Subject: Quiet camera aircraft for all-day watch

Hello,

Our two-person reconnaissance teams watch roads and borders from places with no runway. Small battery aircraft come home after an hour or two, and engines are heard. We need an unarmed, electrically driven, fixed-wing observation aircraft with a steerable camera, for day and night. We would take 100 a year.

It should stay up for 8 hours at a cruise of 16 m/s and be able to dash at 23 m/s. Ready to fly with its standard camera it should weigh 10.9 kg. Our ground equipment runs on 24 V. Propane is the one fuel available at every site; how you store the energy is up to you.

The camera must look all round without a stop, from the horizon to straight down, and slew at 100 degrees a second. The same place must take other payloads, up to 2.5 kg including whatever holds them.

Span may be up to 4.2 m and length up to 2.5 m. For carrying between sites the span must come down to 1.5 m without tools. In the transport case no piece may be longer than 1.5 m; simple tools are fine for that.

It starts from our bungee, which pulls with up to 400 N, forward and 20 degrees down, through a ring of 5 mm wire. The ring must drop off by itself when the line goes slack. It comes down on rough grass; reckon with 8 g at touchdown and 3 g in gusts and turns. It will meet light rain and will stand in full sun for hours.

From outside, in gloves, the crew must be able to stop every drive and shut off the fuel, and separately to disable the propeller alone.

Regards,
Reconnaissance equipment section

## Design

## What eight hours ask of wing and supply

I size for 12 kg, since the first sum of parts comes out above the 10.9 kg asked. The wing has 1.04 m² and 3.66 m span.

- Cruise: 118 N / (157 Pa × 1.04 m²) gives a lift coefficient of 0.72. With an assumed parasite drag coefficient of 0.028, drag is 7.0 N.
- Power: 7.0 N × 16 m/s / 0.6 = 187 W, plus about 30 W for radio, cameras and controls: 217 W.
- Dash: 10.6 N × 23 m/s / 0.6 + 30 = about 440 W.

| Choice | Option | Result |
|---|---|---|
| Energy | Battery alone | 217 W × 8 h = 1.74 kWh; 8.7 kg at 200 Wh/kg. Loses |
| | **Propane fuel cell and small battery** | 2.5 + 1.3 + 0.75 = 4.55 kg |
| Span, same area | 3.0 m | 32 W more induced loss: 249 W, above the cell's 245 W. Loses |
| | **3.66 m** | 217 W |
| Landing | Wheels | Catch in rough grass and hang in the camera's view. Lose |
| | **Skids** | Belly stays low |
| Camera | Bare turret | Open to grass and stones. Loses |
| | **Turret in a smoked dome** | Protected, but no thermal imager |
| Wing skin | Moulded laminate | Lighter; needs moulds and lay-up for every panel |
| | **0.5 mm ABS on 2 mm foam** | Flat cuts, bent hot; in the model, but too heavy for 10.9 kg |

The tank holds 2.2 l × 80% × 0.5 kg/l = 0.88 kg of propane, or 11.3 kWh. Eight hours at 245 W take 1.96 kWh, so the cell must reach 17% efficiency. The 22.2 V, 5 Ah battery covers launch, climb and dash.

## Keeping the balance as the tank empties

The tank sits at y = 405 mm from the spinner's tip, ahead of the balance point. Burning 0.9 kg moves that point aft by 0.9 × 220 / 11.1 = 18 mm, from an estimated 625 to 643. The battery goes into the nose. The tail is kept light: 8 g there move the balance by 1 mm. The 550 mm tailplane has 0.081 m² on a 1.43 m arm, a tail volume of 0.39. Both halves of the tailplane turn with an 8 mm carbon spar just ahead of its aerodynamic centre, so its servo can be small.

## A wing that comes apart by hand

Three panels break 620 mm each side of the middle. A 22 × 19 mm carbon joiner reaches 150 mm into each panel. Sprung 4 mm pins lock it; lifted 2.5 mm and turned, they stay open. Released at the inner latch, the joiner leaves with the outer panel.

At 3 g the bending at the wing bolts is 59 N × 0.80 m × 3 = 142 N m. The 25 × 22.1 mm centre spar has 597 mm³, so it sees 238 MPa. At the break 67 N m on the joiner's 464 mm³ gives 144 MPa before counting the latch holes, which lie only 18 mm from the break. That joint needs a load test.

Ribs and two foam webs tie the linings together. Four M5 bolts hold the centre panel. They clamp through aluminium sleeves onto brass anchors, so no plastic creeps under them.

An aileron 1,166 mm long grows 5.2 mm over 50 K. It is located at the servo's rib only: 1.9 mm goes inward into a 3 mm gap and 3.4 mm outward into 4.5 mm.

## Sliding on the belly without scratching the window

The dome's shoe, two foam skids and the tail bumper touch one line. The shoe stands 10 mm below the dome's lowest point, and the window clears the ground by 12 mm. The shoe is about 270 mm ahead of the balance point, which resists nosing over. Its share of the 942 N at 8 g is assumed to be 300 N and has to be measured, since the shoe doesn't give as the foam does. It goes through a strut to the floor. The strut must clear the turning turret, so it stands 16 mm behind the load; the dome's bond takes the remaining 4.8 N m.

The ground lies 189 mm under the shaft at the propeller, and the blades reach 203 mm. The controller therefore parks them level, and they can also fold.

The bungee pulls on a stainless hook, open to the rear. Its 8 × 3.04 mm neck sees about 120 MPa at 400 N.

## What moves, and what moves it

| Axis | Needed | Available |
|---|---|---|
| Propeller, direct drive | 160 W at the shaft and an assumed 4,700 rpm: 0.33 N m in cruise | 0.6 steady, 1.3 peak |
| Pan | 0.017 N m for 0.5 kg at 40 mm radius, to 120°/s in 0.1 s | 0.03 × 60/16 = 0.11 N m |
| Tilt | less than pan | 0.03 × 48/16 = 0.09 N m |
| Aileron at dash | 324 Pa × 0.065 m² × 56 mm × 0.25 (assumed) = 0.3 N m | 0.6 × 24/18 = 0.8 at stall |
| Rudder | 0.04 N m, worked the same way | 0.8 at stall |
| Tailplane | 26 N × 5 mm (a 2 mm lever, with margin) = 0.13 N m | 0.5 × 24/18 = 0.67 at stall |

Pan runs in two 6803 bearings, preloaded by a wave washer, with a slip ring for endless turning. Tilt runs in one 6801 in each cheek. The turret hangs from a payload frame on four rubber mounts and comes out through the belly. At 8 g a 2.5 kg payload, centred between its four M3 screws, loads them with 49 N each.

## Pieces for 100 aircraft a year

| Pieces | Material | Process and what it asks |
|---|---|---|
| Pod halves, nose, hatch, fairing | ABS | Formed, routed; pod halves have 2° draft from their seam |
| Dome; rear cover | PC | Formed; the cover stands near the exhaust |
| Wing skins; linings | ABS; foam | Laser, bent hot; single curvature |
| Floor, flat frames, most ribs | Plywood | Laser; frames locate by tabs |
| Fin, rudder, tailplane, rails, strut | ASA | Filament printing; closed cells end in 45° roofs where supports couldn't come out |
| Grilles, turret wheels | Resin | Resin printing for slits and teeth |
| Sole of dome and rear skid | PETG | Printed, screwed on for change |
| Skids | Foam | Moulded with a closed skin |
| Hook, latch levers | Stainless steel | Laser, tumbled |
| Turret shafts, cheeks, housing | Aluminium | Turned or milled |
| Spars, boom | Carbon | Bought tube |

Fuel cell, tank, battery, motors, servos, cameras, encoders and radio are bought.

## Leads, gas and the two plugs

Most power leads run along the right wall, and the autopilot's leads from power board and radio along the left. Blind-mating plugs join the wing leads at each break; another plug sits in the boom's spigot. Two lagged pipes carry the 130 °C exhaust out through the rear cover. The cover bears 120 °C, so its heat round the mouths is to be measured; above that it needs a metal plate there. The relief valve has its own hose overboard.

Two gripped plugs sit in the right side. The main plug cuts all drives and avionics, and the gas valve then closes. The arming plug cuts only the propeller. The cell's blowers stay on the battery until it is cool.

## Building it and getting back in

Floor, keel and frames form a skeleton. Boards and payload frame go on, then nose, sill and stern, and the pod halves close round them. Once vents, sockets, skids, antenna and gas outlet are on, nothing more is bonded into the pod. Turret, fuel cell, battery and tank go in with screws or straps and come out through hatch, wing opening or belly; the motor comes off forward. Tail and wing follow, then the covers and propeller.

## Check against the brief

| Target | Verdict |
|---|---|
| 100 a year | Processes suit it; not costed |
| 8 h at 16 m/s; 23 m/s dash | To be tested; 217 W against 245 W in cruise |
| 10.9 kg | Missed: estimated 12.0 kg, the price of sheet and printed shells. Wing and pod skins must change to moulded laminate, at the cost of moulds and lay-up; a new sum of parts has to show whether that saves the 1.1 kg |
| 24 V | Met on the bus, at 22 to 25 V; for a full charge, the charger in the aircraft's kit lifts the ground supply to about 25 V |
| Span 4.2 m, length 2.5 m | Met: 3.66 m and 2.20 m |
| 1.5 m span, no tools | Met: 1.24 m, if the joiners leave with the outer panels |
| Pieces up to 1.5 m | Met: longest 1.36 m |
| View all round, horizon to nadir | Missed aft: the strut crosses the line of sight over about 12° of pan, and skid and belly block the level view there. Straight down, the shoe can show at the edge of the rear lens's picture. Ahead, the view within about 32° each side and down to about 18° passes through the turning propeller; its effect on the picture is to be tested. Would you accept the gap aft if the aircraft turns to cover it? If not, a turret and dome that lower together in flight, clear of skid, belly and a shoe mounted apart from them, have to be worked out, and they add mass |
| Slew 100°/s | Met by calculation: 120°/s |
| Day and night | Day met with the day camera. Night not shown: the smoked dome takes light from the low-light camera. Its picture has to be tried in the dark, and the dome made clearer if that fails; the dome blocks thermal infrared |
| Quiet | Not shown: there is no engine, but the blade tips run at about 100 m/s and the cell has blowers. The noise on the ground is to be measured; if it is heard, a larger, slower propeller or a silencer for the blowers must be worked out, whichever is the cause |
| Payload 2.5 kg | To be tested. The full payload weighs about 2.0 kg more than the turret, 317 mm ahead of the balance point. A weight from the kit, strapped to the boom just ahead of the fin, resets the balance: 2.0 × 317 / 1,315 = 0.48 kg. Cruise rises to about 247 W, and the battery adds the 2 W that the cell lacks |
| Bungee, 400 N; ring drops off | Hook strength met: about 120 MPa against a yield strength of about 205 MPa; the bond of its block and the release to be tested |
| 8 g landing, 3 g flight | To be tested, above all strut bond and wing joint. With the full payload and its balance weight the aircraft weighs 12 + 2.0 + 0.48 = 14.5 kg, and the loads worked out above for 12 kg rise by 21%: the wing joint then bears 67 × 14.5 / 12 = 81 N m at 3 g. The tests are done for this mass |
| Rain and sun | To be tested; the pod is vented and its boards are open, with drains in belly and dome. Both boards therefore get a protective coating before they go in, with their sockets masked |
| Outside stops | Met by the two plugs: their tabs are 22 mm long and 22 mm apart, with 9 mm eyes for a lanyard |

The model that follows has neither laminate skins nor a turret and dome that lower, and the kit's charger and balance weight aren't in it yet. Its release waits until the mass is brought down, the rain test has shown that the electronics are safe and the other open points above are settled. It also waits for your answer on the view aft.

design.py (build123d, millimetres) builds the pieces and their assembly, and ends with product, the parts list, where each made piece names the folder of its shop programs. Its other words: bodies: what moves as one, the first standing still; joins: how the copies of a body hold; joints: a tree, each at 0 in the pose drawn; stops: copies that meet at the end of a range; loops: pins that close a linkage; couples: gears, screws, belts and cables; springs: their two ends; cables: drawn only; order: each copy with the way it comes from, and how far; show: about six seconds of the product at work; yearly: how many are made in a year; spec: the ratings, loads, sizes and flows of such a product; drives: what moves each axis; tools: tool points with their payload; balances: it walks, flies, swims or balances. Part 1 of 5:

FILE: design.py
"""Electric observation aircraft with a propane fuel cell and a pan-and-tilt camera."""
import functools
import math

from build123d import *

# x runs to the left wing tip, y aft from the spinner's tip, z up from the thrust line.

THRUST_Z = 201.7  # thrust line above the floor
GLUE = 0.15  # bond line
SEAM, POD_SEAM = 0.05, 0.08  # half the bond line between two skins, and between the pod's halves
PLY, RIB, THICK_PLY = 4, 3, 6  # plywood: frames, ribs, end ribs
PILOT, INSERT_HOLE, ANCHOR_HOLE = 1.8, 4, 4.3  # holes for a 2.2 tapping screw, an M3 insert and a bonded M3 nut

# ---------------------------------------------------------------- pod
# Rows: y, half width, keel z, crown z, z of the widest line, fullness above and below it (2 is an ellipse).
POD = ((94, 28, -28, 28, 0, 2, 2), (110, 40, -42, 41, 0, 2, 2), (135, 58, -60, 58, 0, 2.1, 2.1), (180, 83, -83, 82, 0, 2.2, 2.2),
       (262, 106, -101, 103, 0, 2.5, 2.3), (340, 110, -104, 108, 0, 3, 2.4), (450, 109, -104, 107, 5, 3.7, 2.4), (600, 104, -103, 102, 14, 5, 2.3),
       (780, 93, -100, 96, 20, 4.8, 2.2), (860, 82, -90, 88, 20, 3.8, 2.1), (940, 68, -82, 74, 18, 3.2, 2), (1050, 45, -81, 49, 11, 2.8, 2),
       (1110, 31, -81, 33, 4, 2.5, 2.2), (1160, 19, -80, 20, 0, 2.5, 2.4))
HATCH = ((259, 15, 70, 97, 90, 2, 2), (267, 29, 70, 106, 90, 2, 2), (275, 40, 70, 115, 90, 2.3, 2), (287, 53, 70, 124, 90, 2.6, 2), (310, 67.5, 70, 135, 90, 2.8, 2),
         (360, 77.5, 70, 147, 90, 3.2, 2), (440, 81.5, 70, 153, 90, 3.6, 2), (520, 82.5, 70, 147, 90, 4, 2), (596, 78.5, 70, 126, 90, 4.3, 2), (620, 76, 70, 118, 90, 4.3, 2))
HATCH_END = 596
DECK_LINE = ((250, 109), (275, 101), (287, 98), (310, 95), (360, 93), (440, 94), (520, 95))  # y, z where the hatch meets the pod
FRONT_SKID = ((588, 5, -112, -85, -95, 2, 2), (595, 15, -131, -85, -95, 2, 2), (610, 23, -148, -85, -95, 2, 2), (635, 26, -153, -85, -95, 2, 2),
              (665, 24, -147, -85, -95, 2, 2), (700, 17, -132, -85, -95, 2, 2), (738, 6, -108, -85, -95, 2, 2))
REAR_SKID = ((782, 9, -105, -60, -72, 2, 2.4), (815, 22, -121, -60, -72, 2, 2.4), (850, 29, -134, -60, -72, 2, 2.4), (885, 31, -138, -60, -72, 2, 2.4),
             (925, 28, -134, -60, -72, 2, 2.4), (940, 22, -125, -60, -72, 2, 2.4))
SHOE = (856, 1, 1.5)  # the rear skid's wear shoe: front y, wall, gap to the pod
SHOE_SCREWS = ((898, -94), (903, -113))
SKID_PIN = 8  # diameter of the pins that they go into
BUMPER = ((1976, 4, -40, 20, -6, 2, 2), (1983, 9, -52, 20, -6, 2, 2.2), (2002, 13, -64, 20, -6, 2, 2.4), (2042, 14, -71, 20, -6, 2, 2.4),
          (2085, 14, -65, 20, -6, 2, 2.4), (2130, 13, -45, 20, -6, 2, 2.2), (2178, 6, -18, 20, -6, 2, 2))
BUMPER_TOP = ((1970, -14), (1976, -13.3), (1983, -11.2), (1994, -8.4), (2004, -6.5), (2125, -6.5), (2145, -9.2), (2160, -11.4), (2180, -13.4))  # y, z, leaves a land beside the boom
DRAFT = 2  # the pod halves lean this much from their seam, and the hatch from its rim
SHELL, COVER = 1.6, 1.2  # walls of the pod and of its covers
LINING = SHELL + GLUE  # what is bonded inside the pod ends here
EDGE = SHELL + 0.05  # and the square edge of a plywood piece here
LIP, LAP, LIP_FOOT = 1.5, 8, -50  # the nose frame's flange: thickness, length under the nose, z of its ends
NOSE_JOINT, STERN_JOINT, POD_END = 262, 1160, 1172
REAR_COVER = (780, 1060, 35)  # front y, rear y, z of its lower edge at the rear
REAR_RAMP, FAIRING_END = (87, 20), 911  # z and slope of its front, a fairing that rises off the wing; y of the seam behind that
COVER_GAP = 0.3
LAND = 1  # height of the blunted edges of printed covers
COAMING_Z = 90
TRIM_R = 10  # inside corners of the routed edges
BELLY = (190, 446, -70)  # the belly panel: front y, rear y, z of its upper edge
BELLY_SCREWS = ((66, 238), (62, 402))
DOME = (72, 112, 82, -78)  # half width, half length, depth, z of its rim
DOME_LAND = ((191, -88), (196, -86.4), (215, -84.6), (240, -83.2), (260, -81.8), (285, -80.6), (308, -81.8), (330, -83.8), (350, -86.6), (370, -90.6), (385, -94.2), (400, -98.4),
             (415, -102.8), (420, -105))  # y, z, blunts the edge round the dome
DOME_WALL = 1.5
DOME_DRAIN = 5  # lets water out at the lowest point, on the pan axis between the two lenses
DOME_SHOE = ((328, 3, -162, -150, -158, 2, 2), (334, 7, -167, -148, -157, 2, 2.2), (344, 9.5, -170, -145, -155, 2, 2.4), (356, 10, -170, -140, -152, 2, 2.4),
             (372, 10, -162.5, -130, -145, 2, 2.4), (388, 8.5, -147, -118, -135, 2, 2.2), (402, 4, -126.5, -110, -122, 2, 2))  # rows as for the pod
DOME_SHOE_SCREWS, SHOE_FLOOR = (360, 386), 2.5  # y; what is left of the shoe under each head
DOME_STRUT = (14, ((346, -152), (346, -149), (372, -127), (372, BELLY[2] - 0.3), (397, BELLY[2] - 0.3), (397, -152)))  # width; y, z, clear of the turret's sweep
FLOOR_Z, FLOOR_FRONT = BELLY[2] - 0.2, 166  # underside and front edge of the floor
FLOOR_TOP = FLOOR_Z + PLY
FRAME_Y = (270, 547, 852, 1092)  # rear faces of the four frames
TRAY_Z = -34  # underside of the avionics tray
INLET_AT, NOSE_INLET = (55, 130, 35), ((-23, 8), (22, 22), (21, -26), (-23, -13))  # x, y and slant of the skin; corners along the skin, z
SIDE_VENT = ((373, 19), (406, 19), (397, -1), (405, -23), (401, -29), (371, -26), (380, -7))
LOWER_VENT = ((370.5, -30), (399, -33), (392, -44), (368, -45))
WING_VENT = ((568, 74), (588, 70), (587, 53), (563, 43), (573, 61))
WING_LOUVRE = (603, 18, 3.3, (52, 57.5, 63, 68.5))  # middle y, length, width and heights of its slits
TOP_VENT_AT, TOP_VENT = (134, 57, 32), ((-13, -9.5), (13, -9.5), (13, 9.5), (-13, 9.5))  # y, z and slant of the skin; corners x, along the skin
TOP_VENT_SCREWS = (122, 146)  # y
NOSE_LOUVRE = (36, 15, 3.3, (-6.4, -1, 4.4))  # middle along the skin, length, width and heights of its slits
EXHAUST_VENT = (30, 946, 17.6, 60)  # x, y, width, length
NOSE_SCREWS = (47, 246)
SHELF_Z = 69  # the satellite receiver's shelf
HATCH_SCREWS = ((303, 106), (507, 106))  # y, z
COVER_SCREWS, FOOT_SCREWS = ((60, 880), (42, 980)), ((-26, 817), (-26, 829))  # x, y
ANTENNA_AT, RELIEF_AT = (22, 512), (-64, 512)  # x, y
SOCKET_Y, SOCKET_DEPTH = 496, 18  # three sockets in the right side
MAIN_AT, ARMING_AT, CHARGE_AT = (34, 23, 12), (8, 23, 12), (-14, 15, 9)  # z, length and height of their windows
HOOK = (3.04, ((167, -92), (171, -98), (186, -98), (186, -93), (175, -92), (175, -82), (186, -72)))  # thickness; y, z
HOOK_TANG = ((186, -65), (196, -65), (196, -50), (151, -50), (151, -64), (163, -64), (167, -68))  # y, z
HOOK_SLOT = (4, 165)  # width, front y
HOOK_BLOCK, HOOK_BOLTS = (16, 136, 201, -46), ((158, -57), (190, -57))  # half width, front, rear, top; y, z
DRAIN = (432, 8)  # y and diameter of the hole that lets out water and leaked gas

# ---------------------------------------------------------------- wing: y from the root's leading edge, z from the chord plane
SPAN, BREAK, TIP = 3660, 620, 1800  # span, panel break, start of the tip cap
ROOT_CHORD, TIP_CHORD = 300, 258
WING_AT, INCIDENCE = (530, 106), 6.3  # y, z of the leading edge
WING_FOIL = (0.12, 0.03, 0.8)  # thickness, camber, half the trailing edge
# The tip's sections. Rows: x at the nose and at the trailing edge, y of the nose, thickness, camber, half the trailing edge.
TIP_SECTIONS = ((TIP + 0.1, TIP + 0.1, 42, *WING_FOIL), (1806, 1807.5, 42.4, 0.121, 0.029, 0.8), (1812, 1814.5, 44, 0.124, 0.025, 0.75), (1817, 1820.5, 48, 0.124, 0.018, 0.7),
                (1820.5, 1824.5, 54, 0.116, 0.011, 0.6), (1823, 1827.3, 62, 0.097, 0.004, 0.55), (1824.5, 1829, 72, 0.068, -0.002, 0.5), (1825.5, SPAN / 2, 84, 0.028, -0.005, 0.45))
TIP_SPIGOT, TIP_WALL = 8, 2
SKIN, FOAM = 0.5, 2  # the skin, and the structural foam sheet that lines it
CORE = SKIN + GLUE
LINED = CORE + FOAM + GLUE  # ribs and webs end this far under the surface
LINING_FRONT, LINING_END = 0.05, 282  # share of the chord where the linings begin; y where those of the centre panel end
RIB_TENON, SADDLE_TENON = (76, 100), (54, 100)  # y limits; here a rib reaches through the linings to the skins
PANEL_GAP = 0.2
SPAR_AT = (88, 6.5)
CENTRE_SPAR, OUTER_SPAR, SPAR_END = (25, 22.1), (22, 20), 1600  # outside, bore
JOINER, SLEEVE_END = (22, 19, 150), 870  # outside, bore and depth in each panel; where the outer panel's sleeve for it ends
INCIDENCE_PIN, WING_LEAD = (200, 7), (128, 8)
CENTRE_RIB_X, OUTER_RIB_X, SERVO_RIB_X = 335, (830, 1300, 1560), 1040  # inner faces
FOAM_WEBS, HALVING_Z = (108, 166), 13  # front faces of the webs that join the upper and the lower lining; they and the ribs are slotted to this height
CENTRE_WEB_Y, WEB_Y, SKIN_END = 215, 231, 239  # front faces of the rear webs; rear edge of the outer skins
HINGE_AT, AILERON_R = (244, 4.6), 7.6
AILERON_X = (BREAK + PANEL_GAP + THICK_PLY + 3, TIP - 4.5)  # the end gaps take what it grows by in 50 K and more
AILERON_HORN_X, AILERON_RIB = 1088, 26  # depth of its ribs behind the hinge
NOTCHES = (4, 9, 5)  # widths: at the servo's rib, which locates the aileron; at the other hinges, where it slides; for the horn
WING_BOLTS = ((84, 62, 25.4, -12.2), (78, 244, 14, -5.2))  # x, y, top and bottom of the boss
SADDLE_X = (71, 91)
SKIN_SCREW = (87, 7)  # x, y of the screw through the upper skin's nose
BOLT_SLEEVE, ANCHOR_LENGTH, ANCHOR_THREAD = (7.938, 5.5), 19, 14  # outside, bore
ANCHOR = ((2.1, -ANCHOR_LENGTH - 2), (7.5, -ANCHOR_LENGTH - 2), (7.5, -ANCHOR_LENGTH), (4, -ANCHOR_LENGTH), (4, -0.3), (3.7, 0), (2.1, 0))  # r, z
COLLAR = (23.6, 36)  # along the spar and across it
LATCH_X, LATCH_Z, LATCH_LIFT = 18, 19.2, 2.5  # each latch from the break; the foot of its socket, on the spar; its stroke
LATCH_SOCKET = (9.525, 10.6, 5.556, 8.4)  # diameter, height; width and floor of the slot that keeps the lever in line
LATCH_BORES = ((6.3, 3.4), (5.5, 7.2), (3.6, 10.6))  # diameter and top: for the pin's flange, its spring and its stem
LATCH_PIN = ((0, -3.5), (1.6, -3.5), (2, -3.1), (2, 0.1), (3.1, 0.1), (3.1, 0.9), (1.75, 0.9), (1.75, 8.4), (1.25, 8.4))  # r, z up to the lever's seat
LATCH_HEAD, LATCH_HOLE = (3.6, 0.5), 4.1  # diameter and height of the pin's staked head; its holes in spar and joiner
LATCH_LEVER, LEVER_T = ((-4.6, 2.7), (5.2, 2.7), (7.5, 4), (15.4, 1)), 1.9  # one edge, from heel to point
LATCH_SPRING = (0.5, 5.2, 4, 8.5)  # wire, outside, active coils, free length; it presses with 3 N, and 7 N when lifted
CUP = ((2.7, 0), (6.2, 0), (6.5, 0.3), (6.5, 4.4), (5.7, 5.2), (4.5, 5.2), (4.5, 1.2), (2.7, 1.2))  # r, z of the washer round each wing bolt's head
SERVO_HATCH = (1048, 1100, 148, 214)  # x and y limits
CUFF, PROBES, LIGHT_X = (326, 432, 52), (405, 424), 358  # inner and outer x, depth
PROBE_DROOP, STATIC_PORTS = 9, (0.8, 50)  # under the chord line; diameter and place of the static probe's four holes
PROBE = ((0.8, 0), (2, 0), (2, 8), (3, 8), (3, 30), (2.2, 34), (2.2, 66), (1.2, 72), (0.8, 72))  # r, z

# ---------------------------------------------------------------- boom and tail
BOOM = ((POD_END, 16), (1262, 16), (1960, 13.5), (2190, 13.5))  # y, radius
BOOM_WALL, BOOM_SCREW_Y, BOOM_SCREWS = 1, 1232, (60, 180, 300)
SPIGOT = ((13.25, 0), (14.2, 0), (14.9, 0.7), (14.9, 80), (16, 80), (16, 86), (14.95, 86), (14.95, 165), (14.2, 166), (13.25, 166))  # r, z
NUT_RING = (26.2, 14.2, 6.35)  # outside, bore, thickness
TAIL_CONNECTOR = (14, 1228, 1248, 1264)  # diameter; y of its front, its joint and its rear
FIN = ((7, 1997), (250, 2031), 2200)  # z and leading edge at root and top; trailing edge
FIN_FOIL, FIN_WALL, RUDDER_WALL, TAILPLANE_WALL = (0.11, 0, 0.6), 0.9, 0.7, 0.6
TAILPLANE_SOLID = (7, 3)  # the hollow ends so far from the trailing edge and from the tip
FIN_FOOT = ((1990, 13.2), (2004, 13), (2015, 11.7), (2030, 10.2), (2057, 9.3), (2090, 10.2), (2120, 11.8), (2150, 13))  # y, z, leaves a land beside the boom
FIN_POST, FIN_LEAD_Y = (2041, 8, 270), 2078  # y, diameter and top of the carbon post; where the leads enter
FIN_ROOT, FIN_HEAD = 46, 234  # the fin is solid round its post below the first height and above the second
FIN_FLOOR, FIN_LID = 16, 2  # it is hollow from this height to so far under its top
RUDDER_Y, RUDDER_R, RUDDER_FOOT, RUDDER_TOP = 2152, 5.4, 18, 253.4
RUDDER_CORNER = (24, 5)  # behind the tailplane its top falls away: length, drop
RUDDER_LUGS, RUDDER_HORN_Z, RUDDER_PIN = (44, 190), 95, (22.5, 257.5)  # heights
RUDDER_HINGE = (6.8, 15, 3.04)  # width, length ahead of the pin, thickness
FIN_HATCH = ((2056, 88), (2112, 88), (2112, 210), (2047.6, 210))  # y, z of the opening in the right side
FIN_WEBS, FIN_WEB, FIN_VENT_Z = (2045.5, 2112.4), 1.2, 150  # front faces and thickness of the webs beside it; height of their vents
TAIL = (275, 165, 130, 18)  # half span, root chord, tip chord, sweep of the leading edge
TAIL_FOIL, TAIL_SETTING = (0.09, 0, 0.5), 6
TAIL_PIVOT = (2056, 267.5)  # the spar, on which the tailplane turns, lies just ahead of its aerodynamic centre
TAIL_SPAR_Y, TAIL_SPAR, FIN_POST_FOOT = 44, (8, 6, 180), 14  # from the leading edge; outside, bore, half length; under the boom's axis
FIN_CAP, TAIL_ROOT = 10, 10.6  # half width of the tailplane's fixed middle; x where its moving halves begin
RUDDER_NOTCH = (5.4, 16)  # width and length of the corner that each half leaves free for the rudder
ELEVATOR_HORN_T, ELEVATOR_DROP = 3.04, 15.5  # thickness of the horn; its ball under the pivot
ELEVATOR_HORN = ((-7, 6), (29, 4.6), (29, -19.5), (6, -8.5), (-7, -6))  # along the chord and up, from the spar
PIVOT_BUSH = (9.525, 8.03, 20.8)  # outside, bore, length

# ---------------------------------------------------------------- servos and linkages
ARM, HORN, SERVO_TO_HINGE = 18, 24, 60
HORN_T, ARM_T, ROD_END = 4.76, 2.5, 13
PUSHROD = math.hypot(SERVO_TO_HINGE, HORN - ARM)
SERVO = (-24, 6, 10, 30)  # ends of the case, thickness, height
SERVO_LUGS = ((-28, -18), (10, -18))
SHORT_SERVO, SHORT_EARS = (-17.5, 6, 8, 17), (-20.5, 9)

# ---------------------------------------------------------------- propeller: z forward from the motor's mounting face
MOTOR_Y, MOTOR_HOLES, MOTOR_LEADS, FIREWALL = 104, 30, 19, (60, 3.04)
PROP_R, PROP_PITCH, PROP_CLOCK = 203, 254, -7
PIVOT = (20, 61)  # radius and height of the blades' pivots
YOKE = (16, 25, 10, 8.2, 14)  # width, half length, thickness, slot, floor of the slot
HUB = ((0, 48), (15.2, 48), (15.5, 48.3), (15.5, 52), (9, 52), (9, 56), (4.98, 56), (4.98, 64.5), (4.5, 65), (3.2, 65), (3.2, 67), (4, 67), (4, 78.7), (3.2, 79.5),
       (3.2, 91.7), (2.9, 92), (0, 92))  # r, z
HUB_BOLTS = 25  # circle of the four M3 screws that hold its flange on the motor's bell
DRIVE_PINS = ((0, 7), (0, -7))  # they key the yoke to the hub
SPINNER = ((25, 50), (25, 62), (23.4, 75), (18.6, 88), (11.5, 98), (4, 103.6))  # r, z
BLADE = ((34, 13, 5.5), (50, 22, 4.6), (80, 33, 3.8), (110, 36, 3.2), (142, 32, 2.6), (174, 24, 1.9), (195, 14, 1.3), (PROP_R, 6, 0.8))  # radius, chord, thickness
FOLDS = (64.1, 59.7)  # until the upper blade lies on the nose, and the lower on the hook

# ---------------------------------------------------------------- turret: from where its axes cross
TURRET_AT, TURRET_HOLE = (308, -118), 114
BALL_R, BALL_X, CHEEK_X, CHEEK_T, CHEEK_R, CHEEK_HALF = 36, 26, 27, 6, 16, 21
TURRET_TOP, TURRET_SKIRT = 62, 39
CHEEK_SCREWS, BALL_SCREWS = ((-17, 43), (17, 43), (-17, 57), (17, 57)), (17, 16)
HUB_SCREWS, HOUSING_SCREWS, SLIP_RING_SCREWS = 11.5, 18.5, 9.5  # radii
CAMERAS = (12.5, 22, 16)  # their heights from the axis, body, lens
CAMERA_SCREWS, GYRO = (6, 18.4), (12, 9, 3.5, 26)  # x and y of the screws' seats; the gyro's size, and the y of its back
BALL_FLANGE, BALL_BACK, BALL_RIB = 3, 28, 6.5  # the rear half: y of its flange's back and of its own; half width of the rib over leads and gyro
BALL_CORNERS, BALL_POCKET_R = (13.5, 10.5, 6.5), 3.5  # x, z and radius of the corners that are milled down to the flange; radius in its pockets
BALL_HOLES = {2.5: BALL_SCREWS, 2.3: (CAMERA_SCREWS[0], CAMERAS[0])}  # four of each
PINION, TILT_TEETH, PAN_TEETH, BELT_PITCH = 16, 48, 60, 2
TILT_CENTRES, PAN_CENTRES = 47.9, 45.8  # for belts 162 and 172 long
GIMBAL_MOTOR = (22, 18, 8)  # diameter, length, its screws from the axis
MOTOR_SLOT = (4.7, 2.9)  # each motor slides in two of these to tighten its belt
MOUNT, MOUNT_THREAD = 15, 4  # rubber mounts, across and high; depth of their tapped holes
MOUNT_SPACER, DECK_T = 3, 3.04
PAYLOAD_Z = round(FLOOR_TOP + MOUNT + MOUNT_SPACER - TURRET_AT[1], 1)  # underside of the frame that every payload is screwed to
PAYLOAD_BAY, PAYLOAD_SCREWS = (36, -24), (41, 26)  # half width and front of its opening; four M3 from below
DECK_Z, DECK = PAYLOAD_Z - DECK_T, (92, 62)
DECK_MOUNTS, BRIDGE_LEGS, BRIDGE_Z, BRIDGE_T = (68, 27), (29, 26), DECK_Z + DECK_T + 25, 5
PAN_BEARING_Z, WAVE_WASHER = (66.6, 73.8), (25.6, 21.4, 0.3, 1.4)  # outside, bore, sheet, fitted height
SNAP_RING, PAN_WHEEL_Z = (19.8, 16.3, 1.2, 1.3), 79.2  # SW 17: outside, groove, thickness, width of the groove
SNAP_Z = PAN_BEARING_Z[1] + 5
PAN_HUB = ((6.5, 62), (17, 62), (17, 66), (9.8, 66), (9.8, PAN_BEARING_Z[0]), (8.5, PAN_BEARING_Z[0]), (8.5, 93.5), (8, 94), (6.5, 94))  # r, z
PAN_HOUSING = ((13.3, 66.6), (14.4, 66.6), (14.9, 67.1), (14.9, PAYLOAD_Z), (22, PAYLOAD_Z), (22, 73), (15, 73), (15, SNAP_Z), (13.4, SNAP_Z), (12.995, SNAP_Z - 0.4),
               (12.995, PAN_BEARING_Z[1]), (11.2, PAN_BEARING_Z[1]), (11.2, 73), (13.01, 73), (13.01, 66.9))  # seats: 26 M7 above the rib, 26 G7 below it
PAN_ENCODER = (40, 62.4, 3.2)  # outside, underside and height of its ring
TRUNNION = ((3.5, 19), (10, 19), (10, 22), (7.2, 22), (7.2, 27.7), (6, 27.7), (6, 48.1), (5.5, 48.6), (3.5, 48.6))  # wheel and encoder ring set its end play

# ---------------------------------------------------------------- fuel, supply and avionics
TANK = (120, 244, 405, 62)  # diameter, length, middle y and z
TANK_STANDS, TANK_STRAP_Y = (384, 462), 420
FUEL_CELL, FUEL_CELL_MOUNTS = (120, 574, 824, 108), ((35, 562), (41, 836))  # width, front, rear, height
EXHAUST, EXHAUST_CORNER, EXHAUST_BREAK = (12.7, 28.575, 0.5), 1, 0.2  # each of the two pipes: width, height, wall; its corners; the broken edges of its mouth
EXHAUST_Z, EXHAUST_RISE = 13, 25  # where it leaves the fuel cell, and its slope
EXHAUST_ENDS, LAGGING_ENDS, EXHAUST_MITRE = (2, 139), (24, 134), 53  # along the pipe; its mouth lies parallel to the rear cover
OUTLET, EXHAUST_SCREW, LAGGING = (24, 0.8, 4), 24, 2  # the fuel cell's outlets: length, wall, top wall; the screw along the pipe; the sleeve's wall
BATTERY, BATTERY_Y, BATTERY_STRAPS = (116, 46, 66), 226, 36
POWER_BOARD, POWER_AT, POWER_HOLES = (130, 66), 421, (50, 28)
PILOT_BOARD, PILOT_AT, PILOT_HOLES = (70, 76), 916, (16, 33)
POWER_SOCKETS = {"battery": (-52, 10), "motor": (-52, -12), "link out": (-35, 7), "link back": (-35, -8), "fuel cell": (-39, 28), "charge": (-26, 28),
                 "nose": (-13, -28), "turret": (1, -28), "pan": (16, -28), "pan encoder": (31, -28),
                 "fuel cell data": (-11, 28), "video": (3, 27.5), "radio": (16, 27.5), "valve": (31, 27.5), "autopilot": (59, 11), "servos": (58, -11)}
PILOT_SOCKETS = {"servos": (0, -32), "power": (11, -22), "wing": (-10, -22), "radio": (13.5, 23), "compass": (0, 23), "programmer": (-14, 23), "tail": (0, 32)}
COMPASS_Y = 1014
BOARD_T, STANDOFF = 1.6, 8
ESC, ESC_AT = (70, 30, 13), 197
RADIO, RADIO_AT = (46, 62, 15), (28, 503)
VIDEO, VIDEO_AT = (40, 52, 14), (-28, 503)
ESC_HOLES, EAR_T = 12, 2  # the controller's two screws, from its middle; thickness of the ears of radio and video processor
VALVE, VALVE_AT = (34, 22, 56), (56, 30)  # regulator block on the second frame: size; x, z
WASHER = (9, 4.3, 0.8)  # ISO 7089, M4


# ================================================================ features
def block(x0, x1, y0, y1, z0, z1, mode=Mode.ADD):
    add(Solid.make_box(abs(x1 - x0), abs(y1 - y0), abs(z1 - z0), Plane((min(x0, x1), min(y0, y1), min(z0, z1)))), mode=mode)


def boss(d, start, end, mode=Mode.ADD):
    way = Vector(end) - Vector(start)
    add(Solid.make_cylinder(d / 2, way.length, Plane(start, z_dir=way)), mode=mode)


def bore(d, start, end):
    boss(d, start, end, Mode.SUBTRACT)


def along(place, distance):
    """The point so far along a seat's axis."""
    return (place * Pos(0, 0, distance)).position


def seat(at, way):
    return Plane(at, z_dir=way).location


def both(*points):
    """Each point on the left, and its image on the right."""
    return [(s * p[0], *p[1:]) for p in points for s in (1, -1)]


def outline(points, radius=0):
    with BuildSketch() as sketch:
        with BuildLine():
            Polyline(*points, close=True)
        make_face()
        if radius:
            fillet(sketch.vertices(), radius)
    face = sketch.face()
    return face if face.normal_at().Z > 0 else -face


def oblong(u, v, length, width, radius):
    return outline([(u + i * length / 2, v + j * width / 2) for i, j in ((-1, -1), (1, -1), (1, 1), (-1, 1))], radius)


def disc(x, y, d):
    return Face(Wire.make_circle(d / 2, Plane((x, y, 0), x_dir=(0, -1, 0))))


def prism(face, plane, start, end):
    """A flat shape laid on a plane, and drawn along the plane's normal."""
    return Solid.extrude(plane.offset(start) * face, plane.z_dir * (end - start))


def plate(sketch, thickness):
    with BuildPart() as part:
        extrude(sketch, thickness, dir=(0, 0, 1))
    return part.part


def turned(profile):
    with BuildPart() as part:
        with BuildSketch(Plane.XZ):
            add(outline(profile))
        revolve(axis=Axis.Z)
    return part.part


def ring(outside, inside, height):
    with BuildPart() as part:
        with BuildSketch():
            Circle(outside / 2)
            Circle(inside / 2, mode=Mode.SUBTRACT)
        extrude(amount=height)
    return part.part


def laid(shape, frame):
    """A piece drawn in its parent's frame, taken into a frame of its own."""
    with BuildPart() as part:
        add(frame.inverse() * shape)
    return part.part


def mirrored(left):
    with BuildPart() as part:
        add(left)
        mirror(about=Plane.YZ, mode=Mode.REPLACE)
    return part.part


def hit(shape, start, way):
    """The seat where a line first meets a shape, facing back along the normal."""
    point, normal = min(shape.find_intersection_points(Axis(start, way)), key=lambda p: (p[0] - Vector(start)).length)
    return seat(point, normal if normal.dot(Vector(way)) < 0 else -normal)


# ================================================================ faired bodies
@functools.cache
def faired(rows, y):
    """The row at y, on curves that pass through the given rows and never overshoot them."""
    rates = [[(v - u) / (b[0] - a[0]) for u, v in zip(a, b)] for a, b in zip(rows, rows[1:])]
    slopes = [rates[0], *([2 * p * q / (p + q) if p * q > 0 else 0 for p, q in zip(a, b)] for a, b in zip(rates, rates[1:])), rates[-1]]
    k = min(max(sum(row[0] <= y for row in rows) - 1, 0), len(rows) - 2)
    h = rows[k + 1][0] - rows[k][0]
    t = (y - rows[k][0]) / h
    return [(1 + 2 * t) * (1 - t) ** 2 * a + t * (1 - t) ** 2 * h * p + t * t * (3 - 2 * t) * b + t * t * (t - 1) * h * q
            for a, b, p, q in zip(rows[k], rows[k + 1], slopes[k], slopes[k + 1])]


def skin_point(rows, y, angle):
    """x, z on the left side; the angle runs from -90 at the keel to 90 at the crown."""
    _, half, keel, crown, widest, above, below = faired(rows, y)
    c, s = max(math.cos(math.radians(angle)), 0), math.sin(math.radians(angle))
    depth, n = (crown - widest, above) if s > 0 else (widest - keel, below)
    r = (c ** n + abs(s) ** n) ** (-1 / n)
    lean = math.tan(math.radians(DRAFT)) * r * r * c * s
    return Vector(half * r * c - lean * depth * (rows is HATCH), widest + depth * r * s - lean * half * (rows is POD))


def flank(rows, y, inset=0.0, count=20):
    """Points up the left side of the section at y, one wall further in."""
    points = []
    for k in range(count + 1):
        angle = 180 * k / count - 90
        way = (skin_point(rows, y, min(angle + 0.5, 90)) - skin_point(rows, y, max(angle - 0.5, -90))).normalized()
        out = Vector(way.Y, -way.X) if 0 < k < count else Vector(0, angle / 90)
        slope = (skin_point(rows, y + 0.5, angle) - skin_point(rows, y - 0.5, angle)).dot(out)
        point = skin_point(rows, y, angle) - out * inset * min(math.hypot(1, slope), 2.5)
        points.append((point.X if 0 < k < count else 0, point.Y))
    return points


def section(rows, y, inset=0.0):
    left = flank(rows, y, inset)
    sides = (left, [(-x, z) for x, z in reversed(left)])
    return Face(Wire([Edge.make_spline([Vector(p) for p in side], parameters=list(range(len(side)))) for side in sides]))


def across(y):
    """The plane of a frame whose rear face lies at y."""
    return Plane.XZ.offset(-y)


@functools.cache
def hull(rows, inset=0.0, front=None, rear=None):
    """The body through the rows; the sections stand closer toward its ends."""
    front, rear, count = front or rows[0][0], rear or rows[-1][0], 44 if rows is POD else 18
    stations = [front + (rear - front) * (t - 0.11 * math.sin(2 * math.pi * t)) for t in (k / count for k in range(count + 1))]
    return Solid.make_loft([across(y) * section(rows, y, inset).outer_wire() for y in stations])


def breadth(y, z, inset=EDGE, rows=POD):
    """Half the width inside a body."""
    points = flank(rows, y, inset, 120)
    return next(a[0] + (b[0] - a[0]) * (z - a[1]) / (b[1] - a[1]) for a, b in zip(points, points[1:]) if a[1] <= z <= b[1])


def symmetric(edge):
    """The plan between a curve and its image."""
    with BuildSketch() as plan:
        with BuildLine():
            Spline(*edge)
            Spline(*[(-x, y) for x, y in edge])
            for x, y in (edge[0], edge[-1]):
                Line((x, y), (-x, y))
        make_face()
    face = plan.face()
    return face if face.normal_at().Z > 0 else -face


def level_line(front, rear, z, count):
    return [(front + (rear - front) * k / count, z) for k in range(count + 1)]


def plan_along(line, inset=EDGE, rows=POD, rise=0.0):
    """Plan of a body, as wide as it is along a line of y, z."""
    return symmetric([(breadth(y, z + rise, inset, rows), y) for y, z in line])


def land(line, rise, inset=0.0, rows=POD):
    """An upright wall that blunts the sharp edge which a cut along the line leaves"""
    return prism(plan_along(line, inset, rows, rise), Plane.XY, -140, 160)


# ================================================================ aerofoils
def foil_point(foil, chord, u, side, inset=0.0):
    """A point of a four-digit section, from its leading edge; side is 1 above and -1 below."""
    thick, camber, edge = foil

    def point(u):
        half = 5 * thick * (0.2969 * u ** 0.5 - 0.126 * u - 0.3516 * u ** 2 + 0.2843 * u ** 3 - 0.1036 * u ** 4)
        mean = camber / 0.16 * (0.8 * u - u * u) if u < 0.4 else camber / 0.36 * (0.2 + 0.8 * u - u * u)
        return Vector(u * chord, (mean + side * half) * chord + side * edge * u)

    way = (point(u + 1e-5) - point(u - 1e-5)).normalized() if u else Vector(0, side)
    return point(u) + Vector(way.Y, -way.X) * side * inset


def foil_side(foil, chord, lead, side, inset=0.0, end=None):
    last = 1 if end is None else (end - lead) / chord
    return [foil_point(foil, chord, last * (k / 16) ** 2, side, inset) + Vector(lead, 0) for k in range(17)]


def foil_face(foil, chord, lead, inset=0.0, end=None):
    points = foil_side(foil, chord, lead, 1, inset, end)[::-1] + foil_side(foil, chord, lead, -1, inset, end)[1:]
    return Face(Wire([Edge.make_spline(points, parameters=list(range(len(points)))), Edge.make_line(points[-1], points[0])]))


def chord_at(x):
    """The wing's chord and leading edge; its trailing edge is straight."""
    chord = ROOT_CHORD - (ROOT_CHORD - TIP_CHORD) * max(abs(x) - BREAK, 0) / (TIP - BREAK)
    return chord, ROOT_CHORD - chord


def wing_face(x, inset=CORE, end=None):
    return foil_face(WING_FOIL, *chord_at(x), inset, end)


def wing_z(x, y, side, inset=0.0):
    chord, lead = chord_at(x)
    return foil_point(WING_FOIL, chord, (y - lead) / chord, side, inset).Y


def wing_body(x0, x1, inset=CORE, end=None):
    return Solid.make_loft([Plane.YZ.offset(x) * wing_face(x, inset, end).outer_wire() for x in (x0, x1)], ruled=True)


WING_IN_POD = Pos(0, *WING_AT) * Rot(-INCIDENCE, 0, 0)


# ================================================================ pod: skins and covers
def wing_seat(u, side=-1):
    """y, z of the pod's edge under the wing, or of a cover's edge above it."""
    point = foil_point(WING_FOIL, ROOT_CHORD, u, side, -0.4)
    place = (WING_IN_POD * Pos(0, point.X, point.Y)).position
    return place.Y, place.Z


SILL_TILT = math.degrees(math.atan2(wing_seat(1)[1] - REAR_COVER[2], REAR_COVER[1] - wing_seat(1)[0]))
SILL = Pos(0, *wing_seat(1)) * Rot(-SILL_TILT, 0, 0)  # the plane in which the rear cover meets the pod


def on_sill(x, y, height=0.0):
    return SILL * Pos(x, (y - SILL.position.Y) / math.cos(math.radians(SILL_TILT)), height)


@functools.cache
def top_opening():
    """Side view of what hatch, wing and rear cover take from the pod."""
    under_wing = [wing_seat(u) for u in (0.03, 0.06, 0.1, 0.2, 0.35, 0.5, 0.75, 1)]
    with BuildSketch() as sketch:
        with BuildLine():
            Polyline((DECK_LINE[0][0], 170), *DECK_LINE, under_wing[0])
            Spline(*under_wing)
            Polyline(under_wing[-1], REAR_COVER[1:], (REAR_COVER[1], 170), (DECK_LINE[0][0], 170))
        make_face()
        fillet(sketch.vertices().sort_by(Axis.Y)[0], TRIM_R)
    return sketch.face()


def belly_opening(gap=0.0):
    with BuildSketch() as opening:
        window(BELLY[0] + gap, BELLY[1] - gap, BELLY[2] - gap, -140, mode=Mode.ADD)
        fillet(opening.vertices().group_by(Axis.X)[-1], TRIM_R - gap)
    return opening.face()


def vent(points, gap=0.0):
    with BuildSketch() as sketch:
        add(outline(points, 2))  # corners rounded for the cutter
        if gap:
            offset(amount=-gap)
    return sketch.face()


def slits(middle, length, width, heights):
    with BuildSketch() as louvre:
        with Locations(*[(middle, z) for z in heights]):
            SlotOverall(length, width)
    return louvre.faces()


def side_windows():
    return [vent(SIDE_VENT), vent(LOWER_VENT), vent(WING_VENT), *slits(*WING_LOUVRE)]


def socket_windows(grow=0.0):
    return [oblong(SOCKET_Y, z, length + 2 * grow, height + 2 * grow, 2 + grow) for z, length, height in (MAIN_AT, ARMING_AT, CHARGE_AT)]


def sideways(face, lift=0.0, x0=-130, x1=130):
    return Pos(0, 0, lift) * prism(face, Plane.YZ, x0, x1)


def pod_room(inset=SHELL):
    return hull(POD, inset, POD[0][0] + 4)


def bolt_notch():
    """Clears the front wing bolt's boss"""
    at = (WING_IN_POD * Pos(0, WING_BOLTS[0][1], WING_BOLTS[0][3])).position
    return disc(at.Y, at.Z + TRIM_R - 2, 2 * TRIM_R)


@functools.cache
def pod_half():
    with BuildPart() as half:
        add(hull(POD))
        block(POD_SEAM, 130, NOSE_JOINT + POD_SEAM, STERN_JOINT - 1, -130, 130, Mode.INTERSECT)
        add(pod_room(), mode=Mode.SUBTRACT)
        for opening in (top_opening(), bolt_notch(), belly_opening(), *side_windows()):
            add(sideways(opening), mode=Mode.SUBTRACT)
    return half.part


ANTENNA_SEAT, RELIEF_SEAT = (hit(hull(POD), (*at, -200), (0, 0, 1)) for at in (ANTENNA_AT, RELIEF_AT))
NOSE_SEATS = [hit(hull(POD), (*at, 200), (0, 0, -1)) for at in both(NOSE_SCREWS)]
HATCH_SEATS = [hit(hull(HATCH), (s * 200, y, z), (-s, 0, 0)) for y, z in HATCH_SCREWS for s in (1, -1)]
COVER_SEATS = [hit(hull(POD), (*at, 200), (0, 0, -1)) for at in both(*COVER_SCREWS)]
FOOT_SEATS = [hit(hull(POD), (*at, 200), (0, 0, -1)) for at in FOOT_SCREWS]
TOP_VENT_SEATS = [hit(hull(POD), (0, y, 200), (0, 0, -1)) for y in TOP_VENT_SCREWS]
SHOE_SEATS = [hit(hull(REAR_SKID), (s * 200, y, z), (-s, 0, 0)) for y, z in SHOE_SCREWS for s in (1, -1)]
BELLY_SEATS = [seat((*at, BELLY[2] - 4), (0, 0, -1)) for at in both(*BELLY_SCREWS)]


def make_left_pod_half():
    with BuildPart() as half:
        add(pod_half())
        bore(6.5, along(ANTENNA_SEAT, 3), along(ANTENNA_SEAT, -4))
    return half.part


def make_right_pod_half():
    with BuildPart() as half:
        add(mirrored(pod_half()))
        add([sideways(face) for face in socket_windows()], mode=Mode.SUBTRACT)
        bore(6.5, along(RELIEF_SEAT, 3), along(RELIEF_SEAT, -4))
    return half.part


def socket_seat(z):
    return Plane((-breadth(SOCKET_Y, z, 0), SOCKET_Y, z), x_dir=(0, 1, 0), z_dir=(-1, 0, 0)).location


def make_socket_panel():
    """Bonded inside the right wall; its three wells take the push and pull of the plugs"""
    with BuildPart() as panel:
        add(pod_room(LINING))
        add(sideways(oblong(SOCKET_Y, ARMING_AT[0] + 2, 44, 78, 6), 0, -130, 0), mode=Mode.INTERSECT)
        add(pod_room(LINING + 1.6), mode=Mode.SUBTRACT)
        for (z, length, height), wall, well in zip((MAIN_AT, ARMING_AT, CHARGE_AT), socket_windows(1.5), socket_windows()):
            face = socket_seat(z).position.X
            add(sideways(wall, 0, face + LINING + 1, face + SOCKET_DEPTH + 1.6))
            add(sideways(well, 0, face - 2, face + SOCKET_DEPTH + GLUE), mode=Mode.SUBTRACT)
            add(sideways(oblong(SOCKET_Y, z, length - 4, height - 3, 1), 0, face, 0), mode=Mode.SUBTRACT)
    return panel.part


VENT_DEPTH = (20, 130)  # a vent's opening is cut so far from its plane
INLET_PLANE = Plane(Pos(*INLET_AT[:2]) * Rot(0, 0, -INLET_AT[2]) * Plane.YZ.offset(-40).location)
TOP_VENT_PLANE = Plane(Pos(0, *TOP_VENT_AT[:2]) * Rot(TOP_VENT_AT[2], 0, 0) * Pos(0, 0, -40))


def hook_slot():
    return oblong(0, HOOK_SLOT[1] + 15, HOOK_SLOT[0], 30, 1.8)


def make_nose():
    inlets = [prism(face, INLET_PLANE, *VENT_DEPTH) for face in (vent(NOSE_INLET), *slits(*NOSE_LOUVRE))]
    with BuildPart() as nose:
        add(hull(POD))
        block(-130, 130, 0, NOSE_JOINT - POD_SEAM, -130, 130, Mode.INTERSECT)
        add(hull(POD, SHELL, POD[0][0] - 2, NOSE_JOINT + 10), mode=Mode.SUBTRACT)
        add([sideways(belly_opening()), prism(hook_slot(), Plane.XY, -110, -60)], mode=Mode.SUBTRACT)
        add([*inlets, *(inlet.mirror(Plane.YZ) for inlet in inlets), prism(vent(TOP_VENT), TOP_VENT_PLANE, *VENT_DEPTH)], mode=Mode.SUBTRACT)
        for d, seats in ((3.4, NOSE_SEATS), (2.4, TOP_VENT_SEATS)):
            for place in seats:
                bore(d, along(place, 2), along(place, -3))
    return nose.part


def make_motor_seat():
    """A ring in the nose's tip that takes the firewall"""
    with BuildPart() as ring_seat:
        add(pod_room(LINING))
        add(prism(section(POD, MOTOR_Y + 4, LINING), across(MOTOR_Y + 5), 0, 10), mode=Mode.INTERSECT)
        bore(51, (0, 80, 0), (0, MOTOR_Y + 1, 0))  # clears the motor's bell
        bore(FIREWALL[0] + 0.3, (0, MOTOR_Y, 0), (0, MOTOR_Y + 6, 0))
    return ring_seat.part


def make_hook_block():
    """Takes the launch hook's tang, and leads the bungee's pull into nose and floor"""
    half, front, rear, top = HOOK_BLOCK
    slot, tang = HOOK[0] / 2 + 0.13, [y for y, _ in HOOK_TANG]
    with BuildPart() as holder:
        add(pod_room(LINING))
        block(-half, half, front, rear, FLOOR_Z, top, Mode.INTERSECT)
        block(-half, half, FLOOR_FRONT - GLUE, rear, FLOOR_Z, FLOOR_TOP + GLUE, Mode.SUBTRACT)
        block(-slot, slot, min(tang) - 0.5, max(tang) + 0.5, FLOOR_Z, top, Mode.SUBTRACT)
        for y, z in HOOK_BOLTS:
            bore(4.3, (-half, y, z), (half, y, z))
    return holder.part


def grille(face, plane, openings, width=1.6):
    """A flush panel in an opening of the skin, with level slits."""
    box = face.bounding_box()
    with BuildPart() as panel:
        add(hull(POD, 0.2))
        add(prism(face, plane, *VENT_DEPTH), mode=Mode.INTERSECT)
        add(pod_room(2.6), mode=Mode.SUBTRACT)
        for u, v, length in openings:
            with BuildSketch(plane):
                with Locations((box.center().X + u, box.center().Y + v)):
                    Rectangle(length, width)
            extrude(amount=VENT_DEPTH[1], mode=Mode.SUBTRACT)
    return panel.part


def make_left_nose_inlet():
    return grille(vent(NOSE_INLET, GLUE), INLET_PLANE, [(0, v, 34) for v in range(-8, 9, 4)])


def make_right_nose_inlet():
    return mirrored(make_left_nose_inlet())


def make_left_side_vent():
    return grille(vent(SIDE_VENT, GLUE), Plane.YZ, [(v / 20, v, 12) for v in range(-18, 19, 6)])


def make_right_side_vent():
    return mirrored(make_left_side_vent())


def make_left_lower_vent():
    return grille(vent(LOWER_VENT, GLUE), Plane.YZ, [(u, -0.5, 7) for u in (-7, 3)], 5)


def make_right_lower_vent():
    return mirrored(make_left_lower_vent())


def make_left_wing_vent():
    return grille(vent(WING_VENT, GLUE), Plane.YZ, [(4, v, 8) for v in (-2, 3, 8)])


def make_right_wing_vent():
    return mirrored(make_left_wing_vent())


def make_top_vent():
    """Goes in from below; a screw through the skin holds each of its two ears."""
    with BuildPart() as ears:
        add(pod_room(LINING))
        add(prism(oblong(0, 0, 9, 37, 3), TOP_VENT_PLANE, *VENT_DEPTH), mode=Mode.INTERSECT)
        add([pod_room(LINING + 4), prism(oblong(0, 0, 12, 13, 1), TOP_VENT_PLANE, *VENT_DEPTH)], mode=Mode.SUBTRACT)
    with BuildPart() as panel:
        add([grille(vent(TOP_VENT, GLUE), TOP_VENT_PLANE, [(0, v, 20) for v in (-4, 0, 4)]), ears.part])
        for place in TOP_VENT_SEATS:
            bore(PILOT, along(place, 0), along(place, -8))
    return panel.part


def hatch_room(inset=COVER):
    return hull(HATCH, inset, HATCH[0][0] + 2, HATCH[-1][0] - 2)


def hatch_side():
    """Side view of the line to which the hatch is trimmed."""
    with BuildSketch() as side:
        add(Pos(0, COVER_GAP) * top_opening())
        window(WING_AT[0] - 0.6, 1100, 0, WING_AT[1])
        window(HATCH_END + 20, 1100, 0, 200)
        add(Pos(*WING_AT) * Rot(0, 0, -INCIDENCE) * wing_face(0, -0.5), mode=Mode.SUBTRACT)
    return side.face()


def make_hatch():
    with BuildPart() as hatch:
        add(hull(HATCH))
        add(hatch_room(), mode=Mode.SUBTRACT)
        add(sideways(hatch_side()), mode=Mode.INTERSECT)
        block(-130, 130, HATCH_END, 700, 0, 200, Mode.SUBTRACT)
        for place in HATCH_SEATS:
            bore(3.4, along(place, 2), along(place, -3))
    return hatch.part

def tank_way(gap=1.5):
    r, front = TANK[0] / 2 + gap, TANK[2] - TANK[1] / 2 + TANK[0] / 2
    with BuildSketch() as way:
        with Locations((0, front)):
            Circle(r)
        window(-r, r, front, FRAME_Y[1], mode=Mode.ADD)
    return prism(way.face(), Plane.XY, 60, 160)


def make_coaming():
    """Rim of the hatch opening, with the lugs for the hatch's screws"""
    with BuildPart() as over_edge:  # the lugs reach over the pod's edge
        add(land(DECK_LINE[1:], 0.4, LINING))
        add(sideways(top_opening(), 2))
    with BuildPart() as lugs:
        with BuildSketch(Plane.XY.offset(COAMING_Z + 1)):
            with Locations(*[tuple(along(place, -5))[:2] for place in HATCH_SEATS]):
                Circle(8)
        extrude(amount=21)
        add(hatch_room(COVER + GLUE), mode=Mode.INTERSECT)
        add(over_edge.part, mode=Mode.INTERSECT)
    with BuildPart() as coaming:
        add(pod_room(LINING))
        add(prism(plan_along(level_line(FRAME_Y[0] + GLUE, FRAME_Y[1] - PLY - GLUE, COAMING_Z + LAND, 12), LINING), Plane.XY, COAMING_Z, 120), mode=Mode.INTERSECT)
        add(sideways(top_opening()), mode=Mode.SUBTRACT)
        add(lugs.part)
        add(tank_way(), mode=Mode.SUBTRACT)
        for place in HATCH_SEATS:
            bore(INSERT_HOLE, along(place, 0), along(place, -8))
    return coaming.part


def exhaust_slots():
    x, y, width, length = EXHAUST_VENT
    return [oblong(s * x, (SILL.inverse() * on_sill(0, y)).position.Y - 3, width, length, 2.5) for s in (1, -1)]


def rear_deck(inset=0.0):
    """The pod's back behind the wing, with its ramp."""
    ramp = Pos(0, REAR_COVER[0], REAR_RAMP[0]) * Rot(REAR_RAMP[1], 0, 0)
    with BuildPart() as deck:
        add(pod_room(inset) if inset else hull(POD))
        add(ramp * Solid.make_box(300, 500, 300, Plane((-150, -100, -300 - inset))), mode=Mode.INTERSECT)
    return deck.part


FAIRING_SEAM = (SILL.inverse() * on_sill(0, FAIRING_END)).position.Y - 4  # along the sill


def rear_cover_side(end):
    """Side view of the line to which the fairing (end -1) or the rear cover (1) is trimmed."""
    rear = REAR_COVER[1] - COVER_GAP
    edge = [(y, z + 0.1) for y, z in (wing_seat(u, 1) for u in (0.7, 0.8, 0.87, 0.94, 1))] + [tuple(on_sill(0, y, COVER_GAP).position)[1:] for y in (FRAME_Y[2] - PLY, rear)]
    with BuildSketch() as side:
        add(outline([*edge, (edge[-1][0], 170), (edge[0][0], 170)]))
        fillet(side.vertices().sort_by(Axis.Y)[0], TRIM_R)
        with Locations(Pos(*wing_seat(1)) * Rot(0, 0, -SILL_TILT)):
            window(FAIRING_SEAM + end * COVER_GAP / 2, FAIRING_SEAM + end * 300, -20, 200, mode=Mode.INTERSECT)
    return side.face()


def deck_cover(end, openings, screws):
    with BuildPart() as cover:
        add(rear_deck())
        add(sideways(rear_cover_side(end)), mode=Mode.INTERSECT)
        add([rear_deck(COVER), *(prism(face, Plane(SILL), 0, 60) for face in openings)], mode=Mode.SUBTRACT)
        for d, place in screws:
            bore(d, along(place, 2), along(place, -3))
    return laid(cover.part, SILL)


def make_wing_fairing():
    return deck_cover(-1, [], [(3.4, place) for place in COVER_SEATS[:2]] + [(2.4, place) for place in FOOT_SEATS])


def make_rear_cover():
    return deck_cover(1, exhaust_slots(), [(3.4, place) for place in COVER_SEATS[2:]])


def make_fairing_foot():
    """Props the fairing's crown on the wing's trailing edge"""
    (x, front), (_, rear) = FOOT_SCREWS
    with BuildPart() as foot:
        add(pod_room(COVER + 0.05))
        block(x - 4, x + 4, front - 5, rear + 4, 60, 100, Mode.INTERSECT)
        add(sideways(rear_cover_side(-1)), mode=Mode.INTERSECT)
        for place in FOOT_SEATS:
            bore(PILOT, along(place, 0), along(place, -8))
    return foot.part


def dome_body(inset=0.0):
    """Half an ellipsoid, hanging from its rim."""
    half_width, half_length, depth, _ = DOME
    angles = [math.radians(a) for a in (-6, 4, 14, 24, 34, 44, 54, 63, 71, 78, 83, 87)]
    return Solid.make_loft([Wire.make_ellipse((half_width - inset) * math.cos(a) * (1 + 0.03 * (a < 0)), (half_length - inset) * math.cos(a) * (1 + 0.03 * (a < 0)),
                                              Plane.XY.offset(-(depth - inset) * math.sin(a))) for a in angles])


DOME_IN_POD = Pos(0, TURRET_AT[0], DOME[3])
DOME_SEATS = [hit(DOME_IN_POD * dome_body(), (0, y, -200), (0, 0, 1)) for y in DOME_SHOE_SCREWS]


def make_dome():
    with BuildPart() as dome:
        add(dome_body())
        split(bisect_by=Plane.XY, keep=Keep.BOTTOM)
        add(dome_body(DOME_WALL), mode=Mode.SUBTRACT)
        for place in DOME_SEATS:
            bore(2.4, along(DOME_IN_POD.inverse() * place, 1), along(DOME_IN_POD.inverse() * place, -3))
        bore(DOME_DRAIN, (0, 0, 0), (0, 0, -DOME[2] - 1))
    return dome.part


def make_dome_shoe():
    """A runner behind the cameras' view of the ground. Its sole lies in line with both skids, so that the aircraft slides on these three and the window stays 12 clear"""
    with BuildPart() as shoe:
        add(hull(DOME_SHOE))
        add(DOME_IN_POD * dome_body(-0.05), mode=Mode.SUBTRACT)
        for place in DOME_SEATS:
            bore(2.4, along(place, -1), along(place, 25))
            bore(5.4, along(place, SHOE_FLOOR), along(place, 25))
    return shoe.part


def make_dome_strut():
    """Bonded in the dome over the shoe, it stands against the floor: the landing's load passes the window by"""
    width, side = DOME_STRUT
    with BuildPart() as room:
        add(DOME_IN_POD * dome_body(DOME_WALL + GLUE))
        block(-width, width, TURRET_AT[0], TURRET_AT[0] + DOME[1] - 10, DOME[3] - 10, FLOOR_Z)
    with BuildPart() as strut:
        with BuildSketch(Plane.YZ):
            add(outline(side))
            window(side[3][0] + 6, side[4][0] - 6, DOME[3] - 40, DOME[3], 5)
        extrude(amount=width / 2, both=True)
        add(room.part, mode=Mode.INTERSECT)
        for place in DOME_SEATS:
            bore(PILOT, along(place, 0), along(place, -8.5))
    return strut.part


def make_belly_panel():
    with BuildPart() as room:
        add(pod_room())
        with BuildSketch(Plane.XY.offset(DOME[3] + 2)):  # socket for the dome
            with Locations((0, TURRET_AT[0])):
                Ellipse(DOME[0] + 3, DOME[1] + 3)
            window(-100, 100, BELLY[0] - 5, TURRET_AT[0] + 0.76 * DOME[1], mode=Mode.ADD)
        extrude(amount=-40, mode=Mode.SUBTRACT)
        for place in BELLY_SEATS:
            bore(11, along(place, -6), along(place, 30))
    with BuildPart() as panel:
        add(hull(POD))
        add(sideways(belly_opening(0.2)), mode=Mode.INTERSECT)
        add(land(level_line(*BELLY[:2], FLOOR_Z, 12), -LAND), mode=Mode.INTERSECT)
        add(room.part, mode=Mode.SUBTRACT)
        add(sideways(outline([*DOME_LAND, (DOME_LAND[-1][0], -130), (DOME_LAND[0][0], -130)])), mode=Mode.SUBTRACT)
        add(DOME_IN_POD * dome_body(-GLUE) & Solid.make_box(300, 300, 60, Plane((-150, 150, DOME[3] + 3 - 60))), mode=Mode.SUBTRACT)
        for place in BELLY_SEATS:
            add(place * turned(((0, 0), (3.3, 0), (4, 14), (4, 30), (0, 30))), mode=Mode.SUBTRACT)
            bore(3.4, along(place, 1), along(place, -6))
        bore(DRAIN[1], (0, DRAIN[0], -120), (0, DRAIN[0], FLOOR_Z))
    return panel.part


def make_front_skid():
    """A pad of tough foam with a closed skin; it gives about 15 mm in a landing, and springs back."""
    with BuildPart() as pad:
        add(hull(FRONT_SKID))
        add(hull(POD, -GLUE), mode=Mode.SUBTRACT)
    return pad.part


def under_shoe(gap=0.0):
    """The rear skid less the shoe's wall."""
    front, wall, _ = SHOE
    return hull(REAR_SKID, wall + gap, front - 6, REAR_SKID[-1][0] - wall - gap)


def rear_pad():
    """A pad of the same foam, stepped in for its shoe."""
    with BuildPart() as pad:
        add(hull(REAR_SKID))
        block(-50, 50, SHOE[0] - COVER_GAP, 1000, -160, 0, Mode.SUBTRACT)
        add(under_shoe(0.05))
        add(hull(POD, -GLUE), mode=Mode.SUBTRACT)
    return pad.part


def make_rear_skid():
    with BuildPart() as pad:
        add(rear_pad())
        for y, z in SHOE_SCREWS:
            bore(SKID_PIN + 0.2, (-50, y, z), (50, y, z))
    return pad.part


def make_skid_shoe():
    """Takes the wear of the landing run. It floats on the foam, clear of the pod, and is changed by its four screws."""
    with BuildPart() as shoe:
        add(hull(REAR_SKID))
        block(-50, 50, 700, SHOE[0], -160, 0, Mode.SUBTRACT)
        add([under_shoe(), hull(POD, -SHOE[2])], mode=Mode.SUBTRACT)
        for place in SHOE_SEATS:
            bore(2.4, along(place, 2), along(place, -3))
    return shoe.part


def skid_pin(k):
    """Bonded across the rear skid"""
    with BuildPart() as pin:
        boss(SKID_PIN, (-50, *SHOE_SCREWS[k]), (50, *SHOE_SCREWS[k]))
        add(under_shoe(0.05), mode=Mode.INTERSECT)
        for place in SHOE_SEATS[2 * k:2 * k + 2]:
            bore(PILOT, along(place, 0), along(place, -8))
    return pin.part


def make_upper_skid_pin():
    return skid_pin(0)


def make_lower_skid_pin():
    return skid_pin(1)


def make_stern_post():
    """Closes the pod's upright trailing edge and carries the boom's spigot."""
    end = section(POD, STERN_JOINT).outer_wire()
    with BuildPart() as plug:
        add(pod_room(LINING))
        block(-50, 50, STERN_JOINT - 14, STERN_JOINT - 4, -100, 50, Mode.INTERSECT)
        add(prism(section(POD, STERN_JOINT, LINING + 0.3), across(STERN_JOINT), 0, 5))  # leaves a groove for the glue
    with BuildPart() as post:
        add(Solid.make_loft([across(STERN_JOINT - 0.8) * end, across(STERN_JOINT) * end, across(POD_END - 6) * section(POD, STERN_JOINT, 2.5).outer_wire()], ruled=True))
        add(plug.part)
        with BuildSketch(across(STERN_JOINT - 3)):  # lightening pocket
            with Locations((0, -42)):
                SlotOverall(46, 14, rotation=90)
        extrude(amount=20, mode=Mode.SUBTRACT)
        bore(2 * SPIGOT[2][0] + 0.3, (0, STERN_JOINT - 20, 0), (0, POD_END, 0))
    return post.part


# ================================================================ pod: frames
TAB = 16  # width of the tabs that locate the plywood pieces in each other
FRAME_TABS = (70, 62)  # x of the first two frames' tabs in the floor
KEEL_Y, KEEL_TABS = (BELLY[1] + 6, FRAME_Y[2] - PLY - GLUE), (600, 790)
LEADS = ((76, -12), (56, -22), (0, -22))  # x, z of the cable holes in the second and third frame
ESC_SCREWS = both((ESC_HOLES, ESC_AT))
RADIO_EARS, VIDEO_EARS = ([(s * (size[0] / 2 - 8), -s * (size[1] / 2 + 4.5)) for s in (1, -1)] for size in (RADIO, VIDEO))
EAR_SCREWS = [(x + u, y + v) for (x, y), ears in ((RADIO_AT, RADIO_EARS), (VIDEO_AT, VIDEO_EARS)) for u, v in ears]
FLOOR_HOLE = (59, 512)  # for the antenna's lead on the left, and the relief hose on the right
POWER_SCREWS = both(*[(POWER_HOLES[0], POWER_AT + s * POWER_HOLES[1]) for s in (-1, 1)])
PILOT_SCREWS = both(*[(PILOT_HOLES[0], PILOT_AT + s * PILOT_HOLES[1]) for s in (-1, 1)])
MOUNTS_AT = both(*[(DECK_MOUNTS[0], TURRET_AT[0] + s * DECK_MOUNTS[1]) for s in (-1, 1)], *FUEL_CELL_MOUNTS)
VALVE_SCREWS = [(VALVE_AT[0], VALVE_AT[1] + s * 18) for s in (-1, 1)]
